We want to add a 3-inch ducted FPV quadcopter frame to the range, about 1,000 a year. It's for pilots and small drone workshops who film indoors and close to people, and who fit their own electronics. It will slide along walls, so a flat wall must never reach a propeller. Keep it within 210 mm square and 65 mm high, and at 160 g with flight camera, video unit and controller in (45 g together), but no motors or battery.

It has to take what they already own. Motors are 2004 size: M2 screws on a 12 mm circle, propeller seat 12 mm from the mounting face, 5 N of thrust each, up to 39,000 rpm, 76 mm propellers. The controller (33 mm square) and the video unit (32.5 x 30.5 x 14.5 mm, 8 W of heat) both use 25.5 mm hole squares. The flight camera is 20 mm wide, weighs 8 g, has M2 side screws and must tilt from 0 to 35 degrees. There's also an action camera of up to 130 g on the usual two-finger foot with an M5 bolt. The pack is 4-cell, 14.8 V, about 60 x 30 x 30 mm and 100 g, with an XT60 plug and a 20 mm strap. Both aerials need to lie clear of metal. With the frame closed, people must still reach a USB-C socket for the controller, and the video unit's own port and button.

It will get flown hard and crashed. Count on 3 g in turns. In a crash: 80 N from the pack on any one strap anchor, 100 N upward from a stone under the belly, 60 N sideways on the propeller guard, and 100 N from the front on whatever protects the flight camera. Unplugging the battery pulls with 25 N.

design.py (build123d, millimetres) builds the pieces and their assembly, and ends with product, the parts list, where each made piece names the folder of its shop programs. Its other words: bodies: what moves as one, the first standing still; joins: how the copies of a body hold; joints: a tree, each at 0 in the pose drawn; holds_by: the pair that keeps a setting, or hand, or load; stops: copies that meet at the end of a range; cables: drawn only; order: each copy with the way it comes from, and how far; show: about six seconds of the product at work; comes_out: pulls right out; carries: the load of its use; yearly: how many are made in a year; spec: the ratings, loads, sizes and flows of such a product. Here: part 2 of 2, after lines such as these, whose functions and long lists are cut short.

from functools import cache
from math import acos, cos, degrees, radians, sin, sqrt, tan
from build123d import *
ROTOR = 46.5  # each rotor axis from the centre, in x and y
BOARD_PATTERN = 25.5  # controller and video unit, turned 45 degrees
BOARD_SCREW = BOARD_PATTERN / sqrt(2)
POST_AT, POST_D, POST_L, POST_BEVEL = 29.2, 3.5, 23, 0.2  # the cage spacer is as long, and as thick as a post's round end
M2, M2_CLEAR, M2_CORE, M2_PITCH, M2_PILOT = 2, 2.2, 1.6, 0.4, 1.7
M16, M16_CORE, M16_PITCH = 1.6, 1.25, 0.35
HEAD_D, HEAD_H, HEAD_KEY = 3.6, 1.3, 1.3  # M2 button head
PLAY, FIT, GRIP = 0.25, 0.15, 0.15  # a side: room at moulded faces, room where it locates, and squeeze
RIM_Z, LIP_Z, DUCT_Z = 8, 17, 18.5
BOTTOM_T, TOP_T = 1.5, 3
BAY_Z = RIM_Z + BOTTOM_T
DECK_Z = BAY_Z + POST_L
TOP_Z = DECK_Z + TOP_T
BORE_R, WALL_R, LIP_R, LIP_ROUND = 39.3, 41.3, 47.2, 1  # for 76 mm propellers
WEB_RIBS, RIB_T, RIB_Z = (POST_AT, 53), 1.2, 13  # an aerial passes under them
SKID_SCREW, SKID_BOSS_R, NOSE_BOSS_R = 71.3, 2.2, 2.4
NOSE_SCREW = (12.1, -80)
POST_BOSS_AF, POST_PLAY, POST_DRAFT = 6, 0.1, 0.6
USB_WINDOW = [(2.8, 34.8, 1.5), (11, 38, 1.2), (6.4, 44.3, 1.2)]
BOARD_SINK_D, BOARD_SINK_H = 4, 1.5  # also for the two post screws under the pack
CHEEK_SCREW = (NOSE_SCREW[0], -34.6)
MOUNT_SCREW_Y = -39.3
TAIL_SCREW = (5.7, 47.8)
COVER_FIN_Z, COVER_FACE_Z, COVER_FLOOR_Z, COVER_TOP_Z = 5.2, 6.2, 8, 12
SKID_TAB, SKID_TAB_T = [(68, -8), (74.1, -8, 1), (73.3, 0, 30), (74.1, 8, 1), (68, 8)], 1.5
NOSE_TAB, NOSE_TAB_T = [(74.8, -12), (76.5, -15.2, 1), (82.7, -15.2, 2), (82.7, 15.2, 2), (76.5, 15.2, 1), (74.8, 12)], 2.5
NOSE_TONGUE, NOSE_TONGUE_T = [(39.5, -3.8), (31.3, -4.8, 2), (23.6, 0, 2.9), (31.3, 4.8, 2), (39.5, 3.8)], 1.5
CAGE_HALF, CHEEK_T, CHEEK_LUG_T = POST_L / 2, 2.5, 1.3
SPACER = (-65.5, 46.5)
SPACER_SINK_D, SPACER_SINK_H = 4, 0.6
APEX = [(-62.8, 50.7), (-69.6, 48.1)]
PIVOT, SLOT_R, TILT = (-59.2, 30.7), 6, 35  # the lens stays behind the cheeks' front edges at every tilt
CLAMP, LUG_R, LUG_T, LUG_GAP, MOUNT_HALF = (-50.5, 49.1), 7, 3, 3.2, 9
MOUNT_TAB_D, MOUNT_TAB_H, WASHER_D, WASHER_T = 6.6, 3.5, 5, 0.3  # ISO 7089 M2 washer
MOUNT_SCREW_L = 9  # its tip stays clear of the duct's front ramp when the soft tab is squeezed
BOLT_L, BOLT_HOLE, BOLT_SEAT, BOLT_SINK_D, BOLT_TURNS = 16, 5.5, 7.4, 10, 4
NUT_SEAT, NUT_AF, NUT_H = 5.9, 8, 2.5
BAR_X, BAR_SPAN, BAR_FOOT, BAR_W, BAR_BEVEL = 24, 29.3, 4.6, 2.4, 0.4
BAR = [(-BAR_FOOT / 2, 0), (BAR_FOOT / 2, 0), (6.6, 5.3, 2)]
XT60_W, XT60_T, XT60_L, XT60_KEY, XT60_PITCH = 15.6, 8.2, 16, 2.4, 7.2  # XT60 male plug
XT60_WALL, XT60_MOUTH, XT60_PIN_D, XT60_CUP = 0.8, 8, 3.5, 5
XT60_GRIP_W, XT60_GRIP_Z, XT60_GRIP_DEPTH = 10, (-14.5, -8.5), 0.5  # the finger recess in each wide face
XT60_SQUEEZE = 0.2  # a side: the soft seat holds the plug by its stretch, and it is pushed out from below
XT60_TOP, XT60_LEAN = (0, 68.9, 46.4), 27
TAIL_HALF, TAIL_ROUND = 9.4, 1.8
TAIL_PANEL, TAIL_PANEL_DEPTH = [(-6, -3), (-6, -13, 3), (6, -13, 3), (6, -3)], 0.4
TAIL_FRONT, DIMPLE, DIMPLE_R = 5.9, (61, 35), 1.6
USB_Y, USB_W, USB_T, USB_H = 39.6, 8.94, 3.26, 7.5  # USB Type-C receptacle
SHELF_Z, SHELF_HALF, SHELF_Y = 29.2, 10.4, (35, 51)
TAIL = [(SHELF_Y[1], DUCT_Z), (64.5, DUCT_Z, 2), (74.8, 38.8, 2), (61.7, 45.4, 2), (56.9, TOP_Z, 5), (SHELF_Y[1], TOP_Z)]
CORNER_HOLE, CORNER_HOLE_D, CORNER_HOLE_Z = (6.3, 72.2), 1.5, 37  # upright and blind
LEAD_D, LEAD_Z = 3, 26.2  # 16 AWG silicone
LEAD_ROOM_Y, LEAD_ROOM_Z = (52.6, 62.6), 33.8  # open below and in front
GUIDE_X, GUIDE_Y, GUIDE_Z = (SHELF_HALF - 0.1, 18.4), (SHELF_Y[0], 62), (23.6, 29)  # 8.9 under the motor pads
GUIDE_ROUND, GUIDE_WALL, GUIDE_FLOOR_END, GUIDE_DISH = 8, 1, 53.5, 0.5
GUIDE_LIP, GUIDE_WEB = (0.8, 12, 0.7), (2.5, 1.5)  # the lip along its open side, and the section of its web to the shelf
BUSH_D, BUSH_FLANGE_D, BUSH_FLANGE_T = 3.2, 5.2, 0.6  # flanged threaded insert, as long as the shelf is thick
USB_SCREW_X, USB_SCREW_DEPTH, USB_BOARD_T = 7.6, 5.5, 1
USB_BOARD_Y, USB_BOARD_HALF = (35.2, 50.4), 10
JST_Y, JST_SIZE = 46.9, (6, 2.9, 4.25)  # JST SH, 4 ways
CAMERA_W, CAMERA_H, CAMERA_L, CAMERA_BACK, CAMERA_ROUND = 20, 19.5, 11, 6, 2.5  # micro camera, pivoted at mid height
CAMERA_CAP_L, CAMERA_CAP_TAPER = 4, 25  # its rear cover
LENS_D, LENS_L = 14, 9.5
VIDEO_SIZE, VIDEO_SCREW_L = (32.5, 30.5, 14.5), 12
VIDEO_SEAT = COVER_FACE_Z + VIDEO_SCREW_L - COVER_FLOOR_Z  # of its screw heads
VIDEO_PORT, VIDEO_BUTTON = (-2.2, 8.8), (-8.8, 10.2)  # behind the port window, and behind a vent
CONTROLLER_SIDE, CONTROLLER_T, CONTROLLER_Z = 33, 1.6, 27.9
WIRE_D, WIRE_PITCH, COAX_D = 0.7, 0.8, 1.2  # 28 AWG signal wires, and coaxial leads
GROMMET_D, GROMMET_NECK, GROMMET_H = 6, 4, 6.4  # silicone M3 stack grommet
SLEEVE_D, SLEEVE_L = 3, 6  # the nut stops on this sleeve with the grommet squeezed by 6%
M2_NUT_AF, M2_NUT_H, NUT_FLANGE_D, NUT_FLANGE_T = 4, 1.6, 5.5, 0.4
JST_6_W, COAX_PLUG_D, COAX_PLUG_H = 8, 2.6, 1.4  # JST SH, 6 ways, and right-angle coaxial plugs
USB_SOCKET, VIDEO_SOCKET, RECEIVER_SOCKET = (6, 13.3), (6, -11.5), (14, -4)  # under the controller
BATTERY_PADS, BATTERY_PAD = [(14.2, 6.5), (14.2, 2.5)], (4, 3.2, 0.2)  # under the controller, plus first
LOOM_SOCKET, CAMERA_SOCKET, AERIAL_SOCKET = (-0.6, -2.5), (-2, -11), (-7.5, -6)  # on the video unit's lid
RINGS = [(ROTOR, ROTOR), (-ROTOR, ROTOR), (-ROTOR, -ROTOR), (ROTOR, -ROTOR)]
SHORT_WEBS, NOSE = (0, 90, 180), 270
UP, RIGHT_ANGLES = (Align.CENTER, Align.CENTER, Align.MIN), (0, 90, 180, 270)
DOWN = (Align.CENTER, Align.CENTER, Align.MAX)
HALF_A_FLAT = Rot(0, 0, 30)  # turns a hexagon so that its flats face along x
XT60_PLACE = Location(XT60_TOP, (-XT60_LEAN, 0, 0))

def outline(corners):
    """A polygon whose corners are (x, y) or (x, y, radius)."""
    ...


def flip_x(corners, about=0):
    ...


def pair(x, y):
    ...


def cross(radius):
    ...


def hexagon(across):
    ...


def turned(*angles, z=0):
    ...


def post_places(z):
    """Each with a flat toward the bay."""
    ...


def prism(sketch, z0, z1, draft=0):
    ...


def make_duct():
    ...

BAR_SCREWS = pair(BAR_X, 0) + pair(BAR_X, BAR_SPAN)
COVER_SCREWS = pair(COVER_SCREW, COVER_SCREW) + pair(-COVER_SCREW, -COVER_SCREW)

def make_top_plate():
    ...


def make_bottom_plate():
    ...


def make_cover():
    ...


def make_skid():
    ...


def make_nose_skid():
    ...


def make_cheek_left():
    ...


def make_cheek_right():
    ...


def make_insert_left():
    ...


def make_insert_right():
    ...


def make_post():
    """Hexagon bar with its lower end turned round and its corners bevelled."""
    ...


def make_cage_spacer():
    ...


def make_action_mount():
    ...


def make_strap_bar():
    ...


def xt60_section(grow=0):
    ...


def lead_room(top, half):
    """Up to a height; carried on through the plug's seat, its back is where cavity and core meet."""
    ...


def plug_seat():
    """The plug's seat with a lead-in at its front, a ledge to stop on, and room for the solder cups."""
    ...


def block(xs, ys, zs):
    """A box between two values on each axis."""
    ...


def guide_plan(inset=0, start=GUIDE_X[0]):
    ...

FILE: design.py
def make_tail_mount():
    with BuildPart() as mount:
        with BuildSketch(Plane.YZ):
            add(outline(TAIL))
        extrude(amount=TAIL_HALF, both=True)
        rims = [e for f in mount.faces().filter_by(Axis.X) for e in f.edges() if e.center().Y > SHELF_Y[1] + 0.1]
        fillet(rims, TAIL_ROUND)
        with BuildSketch(Plane(XT60_PLACE * Plane.XZ.offset(TAIL_FRONT + 1).location)):
            add(outline(TAIL_PANEL))
        extrude(amount=-1 - TAIL_PANEL_DEPTH, mode=Mode.SUBTRACT)
        with Locations(*from_sides(TAIL_HALF, *DIMPLE)):
            Cone(DIMPLE_R / 2, DIMPLE_R, TAIL_PANEL_DEPTH * 1.5, align=DOWN, mode=Mode.SUBTRACT)

        # shelf under the top plate's tail, with a boss that fills its window
        with BuildSketch(Plane.XY.offset(SHELF_Z)):
            half = [(SHELF_HALF, SHELF_Y[0], 1), (SHELF_HALF, USB_WINDOW[2][1], 4), (TAIL_HALF, SHELF_Y[1] + 2)]
            add(outline(half + flip_x(half)))
        extrude(amount=DECK_Z - SHELF_Z)
        with BuildSketch(Plane.XY.offset(DECK_Z)):
            add(offset(outline(USB_WINDOW + flip_x(USB_WINDOW)), -PLAY, mode=Mode.PRIVATE))
            add(outline([(0, TAIL_SCREW[1] - 0.8), *[(x, SHELF_Y[1]) for x in (4.8, -4.8)]]))
        extrude(amount=TOP_T)
        with BuildSketch(Plane.XY.offset(SHELF_Z)):
            with Locations((0, USB_Y)):
                SlotOverall(USB_W + 2 * FIT, USB_T + 2 * FIT)
        extrude(amount=TOP_Z - SHELF_Z, mode=Mode.SUBTRACT)
        with Locations(*from_below(pair(*TAIL_SCREW), SHELF_Z)):
            CounterBoreHole(BUSH_D / 2 - GRIP, BUSH_FLANGE_D / 2 + FIT, BUSH_FLANGE_T, DECK_Z - SHELF_Z)
        with Locations(*from_above(pair(USB_SCREW_X, USB_Y), SHELF_Z)):
            Cylinder(M2_CORE / 2, USB_SCREW_DEPTH, align=UP, mode=Mode.SUBTRACT)
        with Locations(*from_above(pair(*CORNER_HOLE), CORNER_HOLE_Z)):
            Cylinder(CORNER_HOLE_D / 2, XT60_T, align=UP, mode=Mode.SUBTRACT)

        # guide that keeps the battery leads out of the left rear propeller; they are pressed in sideways, over a lip
        (x0, _), (y0, y1), (z0, z1) = GUIDE_X, GUIDE_Y, GUIDE_Z
        add(prism(outline(guide_plan()), z0, z1 + GUIDE_DISH))
        add(prism(outline(guide_plan(GUIDE_WALL)), z0 + GUIDE_WALL, z1 - GUIDE_WALL), mode=Mode.SUBTRACT)
        with BuildSketch(Plane.XY.offset(z0)):
            add(outline(guide_plan(GUIDE_WALL)))
            Rectangle(4 * GUIDE_X[1], 2 * GUIDE_FLOOR_END, mode=Mode.SUBTRACT)
        extrude(amount=GUIDE_WALL, mode=Mode.SUBTRACT)
        with BuildSketch(Plane.XY.offset(z1)):
            add(outline(guide_plan(GUIDE_WALL)))
            Rectangle(2 * (x0 + GUIDE_WALL), 4 * y1, mode=Mode.SUBTRACT)
        extrude(amount=GUIDE_DISH, mode=Mode.SUBTRACT)
        add(block((x0, x0 + GUIDE_LIP[0]), (y0, y0 + GUIDE_LIP[1]), (z0, z0 + GUIDE_WALL + GUIDE_LIP[2])))
        add(block((x0 + GUIDE_WALL - GUIDE_WEB[0], x0 + GUIDE_WALL), (y0, LEAD_ROOM_Y[0]), (SHELF_Z, SHELF_Z + GUIDE_WEB[1])))

        # room for the leads; only the back wall comes down to the duct, outside both rear propeller circles
        half, front, arch = XT60_W / 2 - XT60_SQUEEZE, SHELF_Y[1], y1 - GUIDE_WALL
        add(lead_room(LEAD_ROOM_Z, half), mode=Mode.SUBTRACT)
        add(block((-half, half), (front, arch), (DUCT_Z, SHELF_Z)), mode=Mode.SUBTRACT)
        add(block((-x0, 0), (front, arch), (DUCT_Z, z0)), mode=Mode.SUBTRACT)
        add(block((0, x0), (front, arch), (DUCT_Z, z1 - GUIDE_WALL)), mode=Mode.SUBTRACT)
        add(plug_seat(), mode=Mode.SUBTRACT)
    return mount.part


def usb_board_outline():
    y0, y1 = (y - USB_Y for y in USB_BOARD_Y)
    half = [(USB_BOARD_HALF, y0, 2), (USB_BOARD_HALF, -y0, 2), (USB_SCREW_X - 1, y1, 1)]
    return outline(half + flip_x(half))


def make_usb_board():
    with BuildPart() as board:
        add(prism(usb_board_outline(), 0, USB_BOARD_T))
        with Locations(*pair(USB_SCREW_X, 0)):
            Hole(M2_CLEAR / 2)
    return board.part


# Bought parts

def button_screw(length, d=M2, head_d=HEAD_D, head_h=HEAD_H, key=HEAD_KEY):
    with BuildPart() as screw:
        with BuildSketch(Plane.XZ):
            with BuildLine():
                Polyline((0.55 * head_d / 2, head_h), (0, head_h), (0, -length), (0.38 * d, -length), (d / 2, 0.12 * d - length), (d / 2, 0), (head_d / 2, 0), (head_d / 2, 0.15 * head_h))
                RadiusArc((head_d / 2, 0.15 * head_h), (0.55 * head_d / 2, head_h), -0.5 * head_d)
            make_face()
        revolve(axis=Axis.Z)
        with BuildSketch(Plane.XY.offset(head_h)):
            RegularPolygon(key / 2, 6, major_radius=False)
        extrude(amount=-0.7 * head_h, mode=Mode.SUBTRACT)
    return screw.part


def cap_screw(length, d, head_d, key, washer=0):
    """With a captive washer of that thickness, z = 0 is the washer's underside."""
    with BuildPart() as screw:
        Cylinder(head_d / 2, washer + d, align=UP)
        chamfer(screw.edges().sort_by(Axis.Z)[-1], 0.1 * d)
        Cylinder(d / 2, length - washer, align=DOWN)
        if washer:
            Cylinder(WASHER_D / 2, washer, align=UP)
        with BuildSketch(Plane.XY.offset(washer + d)):
            RegularPolygon(key / 2, 6, major_radius=False)
        extrude(amount=-0.55 * d, mode=Mode.SUBTRACT)
    return screw.part


def cheese_screw(length, d=M2, head_d=3.8, head_h=1.3):
    """With a slot across its head."""
    with BuildPart() as screw:
        Cylinder(head_d / 2, head_h, align=UP)
        with Locations((0, 0, head_h)):
            Box(2 * head_d, 0.5, 0.6, align=DOWN, mode=Mode.SUBTRACT)
        Cylinder(d / 2, length, align=DOWN)
    return screw.part


def nut(d, across, height):
    with BuildPart() as part:
        add(prism(hexagon(across), 0, height))
        Hole(d / 2)
    return part.part


def make_flange_nut():
    with BuildPart() as part:
        Cylinder(NUT_FLANGE_D / 2, NUT_FLANGE_T, align=UP)
        add(prism(hexagon(M2_NUT_AF), 0, NUT_FLANGE_T + M2_NUT_H))
        Hole(M2 / 2)
    return part.part


def make_tail_insert():
    """Its flange lies under the shelf and its knurled barrel stops on the top plate."""
    with BuildPart() as insert:
        Cylinder(BUSH_FLANGE_D / 2, BUSH_FLANGE_T, align=UP)
        Cylinder(BUSH_D / 2, DECK_Z - SHELF_Z, align=UP)
        Hole(M2 / 2)
    return insert.part


def make_xt60_housing():
    with BuildPart() as housing:
        add(prism(xt60_section(), -XT60_L, 0))
        add(prism(xt60_section(-XT60_WALL), -XT60_MOUTH, 0), mode=Mode.SUBTRACT)
        with Locations(*pair(XT60_PITCH / 2, 0)):
            Hole(XT60_PIN_D / 2)
        with Locations(*[(0, side * XT60_T / 2, XT60_GRIP_Z[0]) for side in (1, -1)]):
            Box(XT60_GRIP_W, 2 * XT60_GRIP_DEPTH, XT60_GRIP_Z[1] - XT60_GRIP_Z[0], align=UP, mode=Mode.SUBTRACT)
    return housing.part


def make_xt60_pin():
    with BuildPart() as pin:
        with Locations((0, 0, -XT60_WALL)):
            Cylinder(XT60_PIN_D / 2, XT60_L + XT60_CUP - XT60_WALL, align=DOWN)
        fillet(pin.edges().sort_by(Axis.Z)[-1], 1)
        for angle in (45, 135):
            Box(XT60_T, 0.4, XT60_MOUTH - 2, align=DOWN, rotation=(0, 0, angle), mode=Mode.SUBTRACT)
    return pin.part


def make_usb_socket():
    with BuildPart() as socket:
        with BuildSketch():
            SlotOverall(USB_W, USB_T)
        extrude(amount=USB_H)
        with BuildSketch(Plane.XY.offset(USB_H)):
            SlotOverall(8.34, 2.56)
        extrude(amount=-6.2, mode=Mode.SUBTRACT)
        Box(6.7, 0.7, USB_H - 1, align=UP)
    return socket.part


def make_lead_socket():
    with BuildPart() as socket:
        Box(*JST_SIZE, align=DOWN)
    return socket.part


def make_camera():
    """About its tilt axis, x."""
    with BuildPart() as camera:
        with BuildSketch(Plane.XZ.offset(CAMERA_CAP_L - CAMERA_BACK)):
            RectangleRounded(CAMERA_W, CAMERA_H, CAMERA_ROUND)
        extrude(amount=CAMERA_L - CAMERA_CAP_L)
        extrude(camera.faces().sort_by(Axis.Y)[-1], CAMERA_CAP_L, taper=CAMERA_CAP_TAPER)
        with Locations(Location((0, CAMERA_BACK - CAMERA_L, 0), (90, 0, 0))):
            Cylinder(LENS_D / 2, LENS_L, align=UP)
            with Locations((0, 0, LENS_L)):
                Cone(LENS_D / 4, LENS_D / 2 - 1, 1, align=DOWN, mode=Mode.SUBTRACT)
        with Locations(*from_sides(CAMERA_W / 2, 0, 0), *from_sides(CAMERA_W / 2, 0, SLOT_R)):
            Cylinder(M2 / 2, 4, align=DOWN, mode=Mode.SUBTRACT)
    return camera.part


def make_video_unit():
    """On its lid the loom's keyed socket and those of camera and aerial, each with its plug."""
    with BuildPart() as unit:
        Box(*VIDEO_SIZE, align=UP)
        fillet(unit.edges().filter_by(Axis.Z), 3)
        with Locations((0, 0, VIDEO_SIZE[2])):
            with GridLocations(BOARD_PATTERN, BOARD_PATTERN, 2, 2):
                CounterBoreHole(M16 / 2 + 0.1, M16 + 0.1, VIDEO_SIZE[2] - VIDEO_SEAT)
        with BuildSketch(Plane.XZ.offset(VIDEO_SIZE[1] / 2)):
            with Locations(VIDEO_PORT):
                SlotOverall(8.34, 2.56)
        extrude(amount=-6.2, mode=Mode.SUBTRACT)
        with BuildSketch(Plane.XZ.offset(-VIDEO_SIZE[1] / 2)):
            with Locations(VIDEO_BUTTON):
                Circle(1)
        extrude(amount=-0.4)
        with Locations(*turned(90, z=VIDEO_SIZE[2])):
            with Locations(LOOM_SOCKET):
                Box(JST_SIZE[2], JST_6_W, JST_SIZE[1], align=UP)
            with Locations(CAMERA_SOCKET, AERIAL_SOCKET):
                Cylinder(COAX_PLUG_D / 2, COAX_PLUG_H, align=UP)
    return unit.part


def make_controller():
    """Processor and gyroscope above; power stages, battery pads and all sockets, each with its plug, below."""
    with BuildPart() as board:
        Box(CONTROLLER_SIDE, CONTROLLER_SIDE, CONTROLLER_T, align=UP)
        fillet(board.edges().filter_by(Axis.Z), 3.5)
        with GridLocations(BOARD_PATTERN, BOARD_PATTERN, 2, 2):
            Hole(GROMMET_NECK / 2)
        with Locations((0, 0, CONTROLLER_T)):
            Box(10, 10, 1.4, align=UP)
            with Locations((0, -9)):
                Box(3, 3, 0.9, align=UP)
        with GridLocations(3.8, 3.8, 6, 4):
            Box(3.3, 3.3, 0.9, align=DOWN)
        with Locations(USB_SOCKET):
            Box(JST_SIZE[0], JST_SIZE[2], JST_SIZE[1], align=DOWN)
        with Locations(VIDEO_SOCKET):
            Box(JST_SIZE[2], JST_6_W, JST_SIZE[1], align=DOWN)
        with Locations(RECEIVER_SOCKET):
            Cylinder(COAX_PLUG_D / 2, COAX_PLUG_H, align=DOWN)
        with Locations(*BATTERY_PADS):
            Box(*BATTERY_PAD, align=DOWN)
    return board.part


def make_grommet():
    """At its free height."""
    with BuildPart() as grommet:
        Cylinder(GROMMET_D / 2, GROMMET_H, align=DOWN)
        with BuildSketch(Plane.XY.offset(CONTROLLER_Z - DECK_Z)):
            Circle(GROMMET_D / 2)
            Circle(GROMMET_NECK / 2, mode=Mode.SUBTRACT)
        extrude(amount=CONTROLLER_T, mode=Mode.SUBTRACT)
        Hole(SLEEVE_D / 2)
    return grommet.part


def make_sleeve():
    with BuildPart() as sleeve:
        Cylinder(SLEEVE_D / 2, SLEEVE_L, align=DOWN)
        Hole(M2_CLEAR / 2)
    return sleeve.part


def from_above(points, z):
    return [Location((x, y, z)) for x, y in points]


def from_below(points, z):
    return [Location((x, y, z), (180, 0, 0)) for x, y in points]


def from_sides(x, y, z):
    return [Location((side * x, y, z), (0, 90 * side, 0)) for side in (1, -1)]


def on_side(x, y=0, z=0):
    return Location(Plane((x, y, z), x_dir=(0, 1, 0), z_dir=(1, 0, 0)))


if __name__ == "__main__":
    post, skid, bar, pin, tail_insert = make_post(), make_skid(), make_strap_bar(), make_xt60_pin(), make_tail_insert()
    m2x4, m2x6, m2x8, m2x10, m2x16 = (button_screw(length) for length in (4, 6, 8, 10, 16))
    grommet, sleeve, flange_nut, video_screw = make_grommet(), make_sleeve(), make_flange_nut(), cap_screw(VIDEO_SCREW_L, M16, 3, 1.5)
    nylon_screw = cheese_screw(6)
    board_z = SHELF_Z - USB_BOARD_T
    assembly = Compound(children=[
        Location() * make_duct(),  # Duct-1
        Location((0, 0, DECK_Z)) * make_top_plate(),  # Top plate-1
        Location((0, 0, RIM_Z)) * make_bottom_plate(),  # Bottom plate-1
        Location() * make_cover(),  # Cover-1
        *[place * skid for place in turned(*SHORT_WEBS, z=RIM_Z)],  # Skid
        Location((0, 0, RIM_Z), NOSE) * make_nose_skid(),  # Nose skid-1
        *[place * post for place in post_places(BAY_Z)],  # Post
        on_side(-CAGE_HALF, *SPACER) * make_cage_spacer(),  # Cage spacer-1
        on_side(CAGE_HALF) * make_cheek_left(),  # Cheek left-1
        on_side(-CAGE_HALF) * make_cheek_right(),  # Cheek right-1
        on_side(CAGE_HALF) * make_insert_left(),  # Camera insert left-1
        on_side(-CAGE_HALF) * make_insert_right(),  # Camera insert right-1
        Location() * make_action_mount(),  # Action camera mount-1
        *[on_side(x, 0, TOP_Z) * bar for x in (BAR_X, -BAR_X)],  # Strap bar
        Location() * make_tail_mount(),  # Tail mount-1
        Location((0, USB_Y, board_z)) * make_usb_board(),  # USB board-1
        Location((0, USB_Y, SHELF_Z)) * make_usb_socket(),  # USB-C socket-1
        Location((0, JST_Y, board_z)) * make_lead_socket(),  # USB lead socket-1
        XT60_PLACE * make_xt60_housing(),  # XT60 housing-1
        *[XT60_PLACE * Pos(x, y) * pin for x, y in pair(XT60_PITCH / 2, 0)],  # XT60 pin
        *[place * tail_insert for place in from_above(pair(*TAIL_SCREW), SHELF_Z)],  # Tail insert
        *[place * m2x8 for place in from_above(cross(POST_AT)[::2], TOP_Z) + from_below(cross(POST_AT)[3:], RIM_Z - NOSE_TONGUE_T)],  # Screw M2x8
        *[place * m2x6 for place in from_below(cross(POST_AT)[:3], RIM_Z)],  # Screw M2x6
        *[place * m2x6 for place in from_below(BAR_SCREWS + pair(*CHEEK_SCREW), DECK_Z)],  # Screw M2x6
        *[place * m2x6 for place in from_above(pair(*TAIL_SCREW), TOP_Z)],  # Screw M2x6
        *[place * m2x6 for place in from_sides(CAGE_HALF + CHEEK_T - SPACER_SINK_H, *SPACER)],  # Screw M2x6
        *[place * m2x6 for place in from_above(cross(POST_AT)[1::2], TOP_Z - BOARD_SINK_H)],  # Screw M2x6
        *[place * m2x16 for place in from_below(pair(*NOSE_SCREW), RIM_Z - NOSE_TAB_T)],  # Nose screw
        *[place * m2x4 for place in from_below(COVER_SCREWS, RIM_Z)],  # Cover screw
        *[place * m2x6 for place in from_below(cross(SKID_SCREW)[1:2], RIM_Z - SKID_TAB_T) + from_below(pair(USB_SCREW_X, USB_Y), board_z)],  # Thread-forming screw
        *[place * nylon_screw for place in from_below(cross(SKID_SCREW)[::2], RIM_Z - SKID_TAB_T)],  # Nylon screw
        Location((0, MOUNT_SCREW_Y, TOP_Z + MOUNT_TAB_H)) * cap_screw(MOUNT_SCREW_L, M2, 3.8, 1.5, WASHER_T),  # Mount screw-1
        from_below([(0, MOUNT_SCREW_Y)], DECK_Z)[0] * nut(M2, M2_NUT_AF, M2_NUT_H),  # Mount nut-1
        from_sides(BOLT_SEAT, *CLAMP)[1] * button_screw(BOLT_L, 5, 9.5, 2.75, 3),  # Clamp bolt-1
        on_side(NUT_SEAT, *CLAMP) * HALF_A_FLAT * nut(5, NUT_AF, NUT_H),  # Clamp nut-1
        Location((0, *PIVOT)) * make_camera(),  # Flight camera-1
        *[place * m2x4 for z in (PIVOT[1], PIVOT[1] + SLOT_R) for place in from_sides(CAGE_HALF, PIVOT[0], z)],  # Camera screw
        Location((0, 0, COVER_FLOOR_Z), -45) * make_video_unit(),  # Video unit-1
        *[place * video_screw for place in from_above(cross(BOARD_SCREW), COVER_FLOOR_Z + VIDEO_SEAT)],  # Video unit screw
        Location((0, 0, CONTROLLER_Z), 45) * make_controller(),  # Controller-1
        *[place * grommet for place in from_above(cross(BOARD_SCREW), DECK_Z)],  # Grommet
        *[place * sleeve for place in from_above(cross(BOARD_SCREW), DECK_Z)],  # Grommet sleeve
        *[place * m2x10 for place in from_above(cross(BOARD_SCREW), TOP_Z - BOARD_SINK_H)],  # Controller screw
        *[place * flange_nut for place in from_below(cross(BOARD_SCREW), DECK_Z - SLEEVE_L)],  # Controller nut
    ])


def copies(name, *numbers):
    return [f"{name}-{n}" for n in numbers]


def made(folder, material, finish):
    return {"folder": folder, "material": material, "finish": finish}


def screw(name, length, finish, d=M2, pitch=M2_PITCH):
    """Machine screws are bought with a fused nylon patch and driven dry: the duct and skids are polycarbonate."""
    thread = {"male": True, "d": d, "pitch": pitch, "from": [0, 0, 0], "to": [0, 0, -length]}
    return {"bought": name + " with nylon patch" * (pitch > 0), "material": "bolt steel 23MnB4", "finish": finish, "threads": [thread]}


def tapped(length):
    return [{"male": False, "d": M2, "pitch": M2_PITCH, "from": [0, 0, 0], "to": [0, 0, length]}]


def put(names, way, travel=25):
    return {"put": names, "from": way, "travel": travel}


def bent(corners, radius):
    """Places and headings along a lead that runs straight from corner to corner, and round each with that radius or its own."""
    points = [Vector(c[:3]) for c in corners]
    ways = [(b - a).normalized() for a, b in zip(points, points[1:])]
    stations = [(points[0], ways[0])]
    for corner, point, a, b in zip(corners[1:], points[1:], ways, ways[1:]):
        r, half = (*corner, radius)[3], radians(a.get_angle(b)) / 2
        reach, sag = r * tan(half), r / cos(half) - r
        stations += [(point - a * reach, a), (point + (b - a).normalized() * sag, (a + b).normalized()), (point + b * reach, b)]
    return stations + [(points[-1], ways[-1])]


def cable(d, colour, corners, body="frame", aside=0):
    """A lead with bends of three diameters, which starts on the body named."""
    through = [["frame", point + Vector(-way.Y, way.X).normalized() * aside, way] for point, way in bent(corners, 3 * d)]
    through[0][0] = body
    return {"d": d, "finish": f"{colour} rubber", "through": through}


def loom(colours, corners):
    """Wires that lie side by side."""
    return [cable(WIRE_D, colour, corners, aside=WIRE_PITCH * (n - (len(colours) - 1) / 2)) for n, colour in enumerate(colours)]


def in_bay(u, v, *rest):
    return ((u - v) / sqrt(2), (u + v) / sqrt(2), *rest)


def side_web(side):
    """An aerial's way past the post and under the ribs of a side web, to its tip."""
    y, z = POST_BOSS_AF - 0.5, RIB_Z - COAX_D
    return [(side * 23.7, y, z + 0.5), (side * 32, y, z), (side * 40, 0, z), (side * 67, 0, z)]


ABOVE, BELOW, LEFT, RIGHT = [0, 0, 1], [0, 0, -1], [1, 0, 0], [-1, 0, 0]
PLUG_WAY = [0, sin(radians(XT60_LEAN)), cos(radians(XT60_LEAN))]
CUP_MINUS, CUP_PLUS = (tuple((XT60_PLACE * Pos(x, y, -XT60_L - XT60_CUP - LEAD_D / 2)).position) for x, y in pair(XT60_PITCH / 2, 0))  # minus at the keyed side
LID_Z, PLUG_Z = COVER_FLOOR_Z + VIDEO_SIZE[2] + COAX_PLUG_H / 2, CONTROLLER_Z - JST_SIZE[1] / 2  # of leads on the video unit, and under the controller
PLUS_LEAD = [CUP_PLUS, (12.7, 51.2, LEAD_Z), (12.7, 32, LEAD_Z), (11, 20.2, LEAD_Z), in_bay(*BATTERY_PADS[0], LEAD_Z)]  # soldered across the cups' ends
MINUS_LEAD = [CUP_MINUS, (15.8, 59.2, LEAD_Z), (15.8, 32, LEAD_Z), (13.9, 17.4, LEAD_Z), in_bay(*BATTERY_PADS[1], LEAD_Z)]
USB_LEAD = [(0, JST_Y, SHELF_Z - USB_BOARD_T - JST_SIZE[2]), (0, 46.5, 21), (-5, 39, 21, 4), (-9.6, 29, 30.7, 4), in_bay(USB_SOCKET[0], 23.5, 30.7, 4),
            in_bay(USB_SOCKET[0], 17.9, 30.7), in_bay(USB_SOCKET[0], 17.6, PLUG_Z), in_bay(*USB_SOCKET, PLUG_Z)]

# The video unit's three leads lie in service loops on its lid: they are plugged with the bottom plate 30 mm off the duct
VIDEO_LEAD = [in_bay(*VIDEO_SOCKET, PLUG_Z), in_bay(-7, VIDEO_SOCKET[1], 26, 4.5), in_bay(-7, 8, 26, 4.5), in_bay(7.5, 8, 26, 4.5),
              in_bay(7.5, LOOM_SOCKET[1], 24, 4.5), in_bay(*LOOM_SOCKET, 24)]
CAMERA_LEAD = [(3, PIVOT[0] + CAMERA_BACK, PIVOT[1]), (3, -50, PIVOT[1]), (6.5, -42, 27.5), (8, -32, 30.6), in_bay(-6, -17.9, 30.6), in_bay(-2, -17.9, 30.6),
               in_bay(6, -17.9, LID_Z), in_bay(12, -8, LID_Z), in_bay(12, 12, LID_Z, 6), in_bay(-12, 12, LID_Z, 6), in_bay(-12, CAMERA_SOCKET[1], LID_Z, 6),
               in_bay(*CAMERA_SOCKET, LID_Z)]
VIDEO_AERIAL = [in_bay(*AERIAL_SOCKET, LID_Z), in_bay(AERIAL_SOCKET[0], 3, LID_Z), in_bay(1, 3, LID_Z), in_bay(1, 11, 24.6), in_bay(1, 18.2, 24.6),
                in_bay(-6, 18.4, 20), *side_web(-1)]
RECEIVER_AERIAL = [in_bay(*RECEIVER_SOCKET, CONTROLLER_Z - COAX_PLUG_H / 2), in_bay(18, -5.5, 27), in_bay(18.2, -9, 20), *side_web(1)]
PLATE_GREY, BLACK, SOFT_BLACK, ANODISED, PLATED = "#3b3b3e aluminium", "#1b1b1d plastic", "#242426 plastic", "#18191b aluminium", "#a8957f metal"

product = {
    "name": "3-inch ducted FPV quadcopter frame",
    "yearly": 1000,
    "pieces": {
        "Duct": made("duct", "PC", BLACK),
        "Top plate": made("top_plate", "aluminium 7075-T6", PLATE_GREY),
        "Bottom plate": made("bottom_plate", "aluminium 7075-T6", PLATE_GREY),
        "Cover": made("cover", "aluminium 6061-T6", ANODISED),
        "Skid": made("skid", "PC", SOFT_BLACK),
        "Nose skid": made("nose_skid", "PC", SOFT_BLACK),
        "Post": made("post", "aluminium 6061-T6", "#b4c2cc aluminium"),
        "Cage spacer": made("cage_spacer", "aluminium 6061-T6", "#b4c2cc aluminium"),
        "Cheek left": made("cheek_left", "aluminium 6061-T6", ANODISED),
        "Cheek right": made("cheek_right", "aluminium 6061-T6", ANODISED),
        "Camera insert left": made("insert_left", "TPU", SOFT_BLACK),
        "Camera insert right": made("insert_right", "TPU", SOFT_BLACK),
        "Action camera mount": made("action_mount", "TPU", SOFT_BLACK),
        "Tail mount": made("tail_mount", "TPU", SOFT_BLACK),
        "Strap bar": made("strap_bar", "aluminium 6061-T6", "#6f8796 aluminium"),
        "USB board": made("usb_board", "FR4", "black"),

        "USB-C socket": {"bought": "USB Type-C receptacle, upright, 16 pins", "material": "stainless steel 304", "finish": "nickel", "grams": 0.6},
        "USB lead socket": {"bought": "JST SH socket BM04B-SRSS-TB, keyed, with its plug", "material": "PA6", "finish": "white plastic", "grams": 0.1},
        "XT60 housing": {"bought": "XT60 male battery connector 60 A", "material": "PA6", "finish": "#6c6e76 plastic", "grams": 1.2},
        "XT60 pin": {"bought": "XT60 male battery connector 60 A", "material": "brass C360", "finish": "gold", "grams": 1},
        "Tail insert": {"bought": "flanged knurled threaded insert M2", "material": "brass C360", "finish": "brass", "threads": tapped(DECK_Z - SHELF_Z)},
        "Screw M2x6": screw("button head socket screw M2x6", 6, PLATED),
        "Screw M2x8": screw("button head socket screw M2x8", 8, PLATED),
        "Nose screw": screw("button head socket screw M2x16", 16, PLATED),
        "Cover screw": screw("button head socket screw M2x4", 4, "#6a5f58 metal"),
        "Thread-forming screw": screw("thread-forming button head socket screw 2x6", 6, "blackened steel", pitch=-M2_PITCH),
        "Nylon screw": {**screw("", 6, BLACK), "bought": "slotted cheese head screw M2x6, nylon", "material": "PA6"},
        "Mount screw": screw(f"socket cap screw M2x{MOUNT_SCREW_L} with captive washer", MOUNT_SCREW_L - WASHER_T, PLATED),
        "Mount nut": {"bought": "ISO4032 M2"},
        "Clamp bolt": {"bought": "ISO7380 M5x16", "finish": "blackened steel"},
        "Clamp nut": {"bought": "ISO4035 M5", "finish": "blackened steel"},
        "Flight camera": {"bought": "digital FPV camera, 20 mm wide, fed by its video unit", "material": "aluminium A380", "finish": BLACK, "grams": 8,
                          "threads": [{"male": False, "d": M2, "pitch": M2_PITCH, "from": [s * CAMERA_W / 2, 0, z], "to": [s * (CAMERA_W / 2 - 4), 0, z]}
                                      for s in (1, -1) for z in (0, SLOT_R)]},
        "Camera screw": screw("button head socket screw M2x4", 4, "blackened steel"),
        "Video unit": {"bought": "digital video transmitter 7.4 to 26.4 V 8 W", "material": "aluminium A380", "finish": "#55585c paint", "grams": 28},
        "Video unit screw": screw("socket cap screw M1.6x12", VIDEO_SCREW_L, "blackened steel", M16, M16_PITCH),
        "Controller": {"bought": "F7 flight controller with four 40 A speed controllers, current sensor and radio receiver, 14.8 V", "material": "FR4", "finish": "#14233c plastic", "grams": 9},
        "Grommet": {"bought": "M3 stack grommet", "material": "silicone", "finish": "#2f7fd0 rubber", "grams": 0.14},
        "Grommet sleeve": {"bought": "spacer sleeve 3 x 2.2 x 6", "material": "aluminium 6061-T6", "finish": "aluminium"},
        "Controller screw": screw("button head socket screw M2x10", 10, "blackened steel"),
        "Controller nut": {"bought": "hexagon flange nut M2", "material": "aluminium 7075-T6", "finish": "aluminium", "threads": tapped(NUT_FLANGE_T + M2_NUT_H)},
    },
    "bodies": {"frame": ["Duct-1"], "camera": ["Flight camera-1", *copies("Camera screw", 1, 2, 3, 4)], "clamp bolt": ["Clamp bolt-1"]},
    "joins": [
        ["Tail insert-1", "Tail mount-1", "press"], ["Tail insert-2", "Tail mount-1", "press"],  # the load goes through their flanges
        ["XT60 housing-1", "Tail mount-1", "press"],
        ["Clamp nut-1", "Action camera mount-1", "press"], ["Cage spacer-1", "Action camera mount-1", "press"],
        ["Camera insert left-1", "Cheek left-1", "press"], ["Camera insert right-1", "Cheek right-1", "press"],
        ["USB-C socket-1", "USB board-1", "solder"], ["USB lead socket-1", "USB board-1", "solder"],
    ],
    "joints": [
        {"name": "camera tilt", "type": "hinge", "on": "frame", "moves": "camera", "at": [0, *PIVOT], "axis": RIGHT, "range": [0, TILT],
         "holds_by": ["Camera screw-1", "Camera insert left-1"]},
        {"name": "action camera clamp", "type": "screw", "on": "frame", "moves": "clamp bolt", "at": [0, *CLAMP], "axis": RIGHT, "pitch": 0.8,
         "range": [0, 360 * BOLT_TURNS], "comes_out": True},  # the pilot's action camera tilts 0 to 40 degrees on this bolt
    ],
    "stops": [{"joint": "camera tilt", "at": at, "between": ["Camera screw-3", "Camera insert left-1"]} for at in (0, TILT)],
    # Battery rail: a 4-cell pack, 14.8 V and 40 A peak, by the XT60 plug and two 16 AWG leads to the controller's pads.
    #   Such craft carry no fuse: the controller measures current and cell voltage, and stops the motors on loss of signal.
    #   Pulling the plug cuts all power; the pilot's motors are soldered to the controller through the tower's notches.
    # Video rail: 9 V, 1 A from the controller, with the serial link, by a six-wire loom to the video unit.
    # Camera: power and video by one coaxial lead from the video unit.
    # Aerials: the video unit's lies in the right side web and the receiver's in the left one. The webs are hollow plastic and let radio through;
    #   the last 27 mm of each aerial stand clear of plates, battery and power leads.
    # USB rail: 5 V, 0.5 A and the data pair from the tail socket, by a four-wire lead to the controller; a TVS array at the socket clamps the pair.
    "cables": [
        cable(LEAD_D, "red", PLUS_LEAD),
        cable(LEAD_D, "black", MINUS_LEAD),
        *loom(["black", "green", "white", "red"], USB_LEAD),
        *loom(["red", "black", "white", "grey", "brown", "yellow"], VIDEO_LEAD),
        cable(COAX_D, "black", CAMERA_LEAD, body="camera"),
        cable(COAX_D, "black", VIDEO_AERIAL),
        cable(COAX_D, "black", RECEIVER_AERIAL),
    ],
    "order": [
        {"group": "usb", "steps": [{"put": ["USB board-1"]}, put(["USB-C socket-1"], ABOVE), put(["USB lead socket-1"], BELOW)]},
        {"group": "tail", "steps": [
            {"put": ["Tail mount-1"]}, put(copies("Tail insert", 1, 2), BELOW),
            put(["XT60 housing-1", *copies("XT60 pin", 1, 2)], PLUG_WAY),  # with its leads on, which drop through the open bottom
            put(["@usb"], BELOW), put(copies("Thread-forming screw", 2, 3), BELOW)]},
        {"group": "left cheek", "steps": [{"put": ["Cheek left-1"]}, put(["Camera insert left-1"], RIGHT)]},
        {"group": "right cheek", "steps": [{"put": ["Cheek right-1"]}, put(["Camera insert right-1"], LEFT)]},
        {"group": "cage", "steps": [
            {"put": ["Action camera mount-1"]}, put(["Clamp nut-1"], LEFT), put(["Clamp bolt-1"], RIGHT), put(["Cage spacer-1"], LEFT, 30),
            put(["@left cheek"], LEFT), put(["Screw M2x6-12"], LEFT), put(["Flight camera-1"], RIGHT, 30), put(copies("Camera screw", 1, 3), LEFT),
            put(["@right cheek"], RIGHT), put(["Screw M2x6-13", *copies("Camera screw", 2, 4)], RIGHT)]},
        {"group": "controller", "steps": [{"put": ["Controller-1"]}, put(copies("Grommet", 1, 2, 3, 4), ABOVE), put(copies("Grommet sleeve", 1, 2, 3, 4), ABOVE)]},
        {"group": "top", "steps": [
            {"put": ["Top plate-1"]}, put(copies("Controller screw", 1, 2, 3, 4), ABOVE),
            put(copies("Strap bar", 1, 2), ABOVE), put(copies("Screw M2x6", 4, 5, 6, 7), BELOW),
            put(["@cage"], ABOVE, 40), put(copies("Screw M2x6", 8, 9), BELOW), put(["Mount screw-1"], ABOVE), put(["Mount nut-1"], BELOW),
            put(["@tail"], BELOW, 40), put(copies("Screw M2x6", 10, 11), ABOVE),
            put(["@controller"], BELOW), put(copies("Controller nut", 1, 2, 3, 4), BELOW)]},
        {"group": "bottom", "steps": [
            {"put": ["Bottom plate-1"]}, put(["Cover-1"], ABOVE), put(copies("Cover screw", 1, 2, 3, 4), BELOW),
            put(["Video unit-1"], ABOVE), put(copies("Video unit screw", 1, 2, 3, 4), ABOVE)]},
        {"put": ["Duct-1"]}, put(copies("Post", 1, 2, 3, 4), ABOVE, 30),
        put(["@top"], ABOVE, 40), put([*copies("Screw M2x8", 1, 2), *copies("Screw M2x6", 14, 15)], ABOVE),
        # Turned over: the aerials are laid in the open webs, and the video unit is plugged outside the bay before it goes in
        put(copies("Skid", 1, 2, 3), BELOW), put(["Thread-forming screw-1", *copies("Nylon screw", 1, 2)], BELOW),
        put(["@bottom"], BELOW, 30), put(["Nose skid-1"], BELOW),
        put([*copies("Screw M2x6", 1, 2, 3), "Screw M2x8-3"], BELOW), put(copies("Nose screw", 1, 2), BELOW),
    ],
    "show": [
        {"move": {"camera tilt": TILT}, "seconds": 1.5},
        {"move": {"action camera clamp": 360 * BOLT_TURNS}, "seconds": 1.5},
        {"move": {"action camera clamp": 0}, "seconds": 1.5},
        {"move": {"camera tilt": 0}, "seconds": 1.5},
    ],
    "carries": [{"on": ["Top plate-1"], "newtons": 3}, {"on": ["Action camera mount-1"], "newtons": 4}],  # battery and action camera, at 3 g
    "spec": {"size": [187, 187, 56], "grams": 160, "volts": 14.8,
             "loads": [*[{"on": "Top plate-1", "newtons": 5, "way": ABOVE, "at": [x, y, DECK_Z]} for x, y in RINGS],  # each rotor's full thrust
                       {"on": "Strap bar-1", "newtons": 80, "way": ABOVE, "at": [BAR_X, BAR_SPAN / 2, TOP_Z + BAR[-1][1]]},  # the battery in a crash
                       {"on": "XT60 housing-1", "newtons": 25, "way": PLUG_WAY},  # unplugging
                       {"on": "Cover-1", "newtons": 100, "way": ABOVE, "at": [0, 0, COVER_FIN_Z]},  # landing on a stone
                       {"on": "Duct-1", "newtons": 60, "way": RIGHT, "at": [ROTOR + LIP_R, -ROTOR, LIP_Z]},  # knocks on a ring and on the cage
                       {"on": "Cheek left-1", "newtons": 100, "way": [0, 1, 0], "at": [CAGE_HALF, *APEX[1]]}],
             "mates": [["Top plate-1", "PCD 12"], ["Top plate-1", "holes 25.5"], ["Cover-1", "holes 25.5"]]},
}
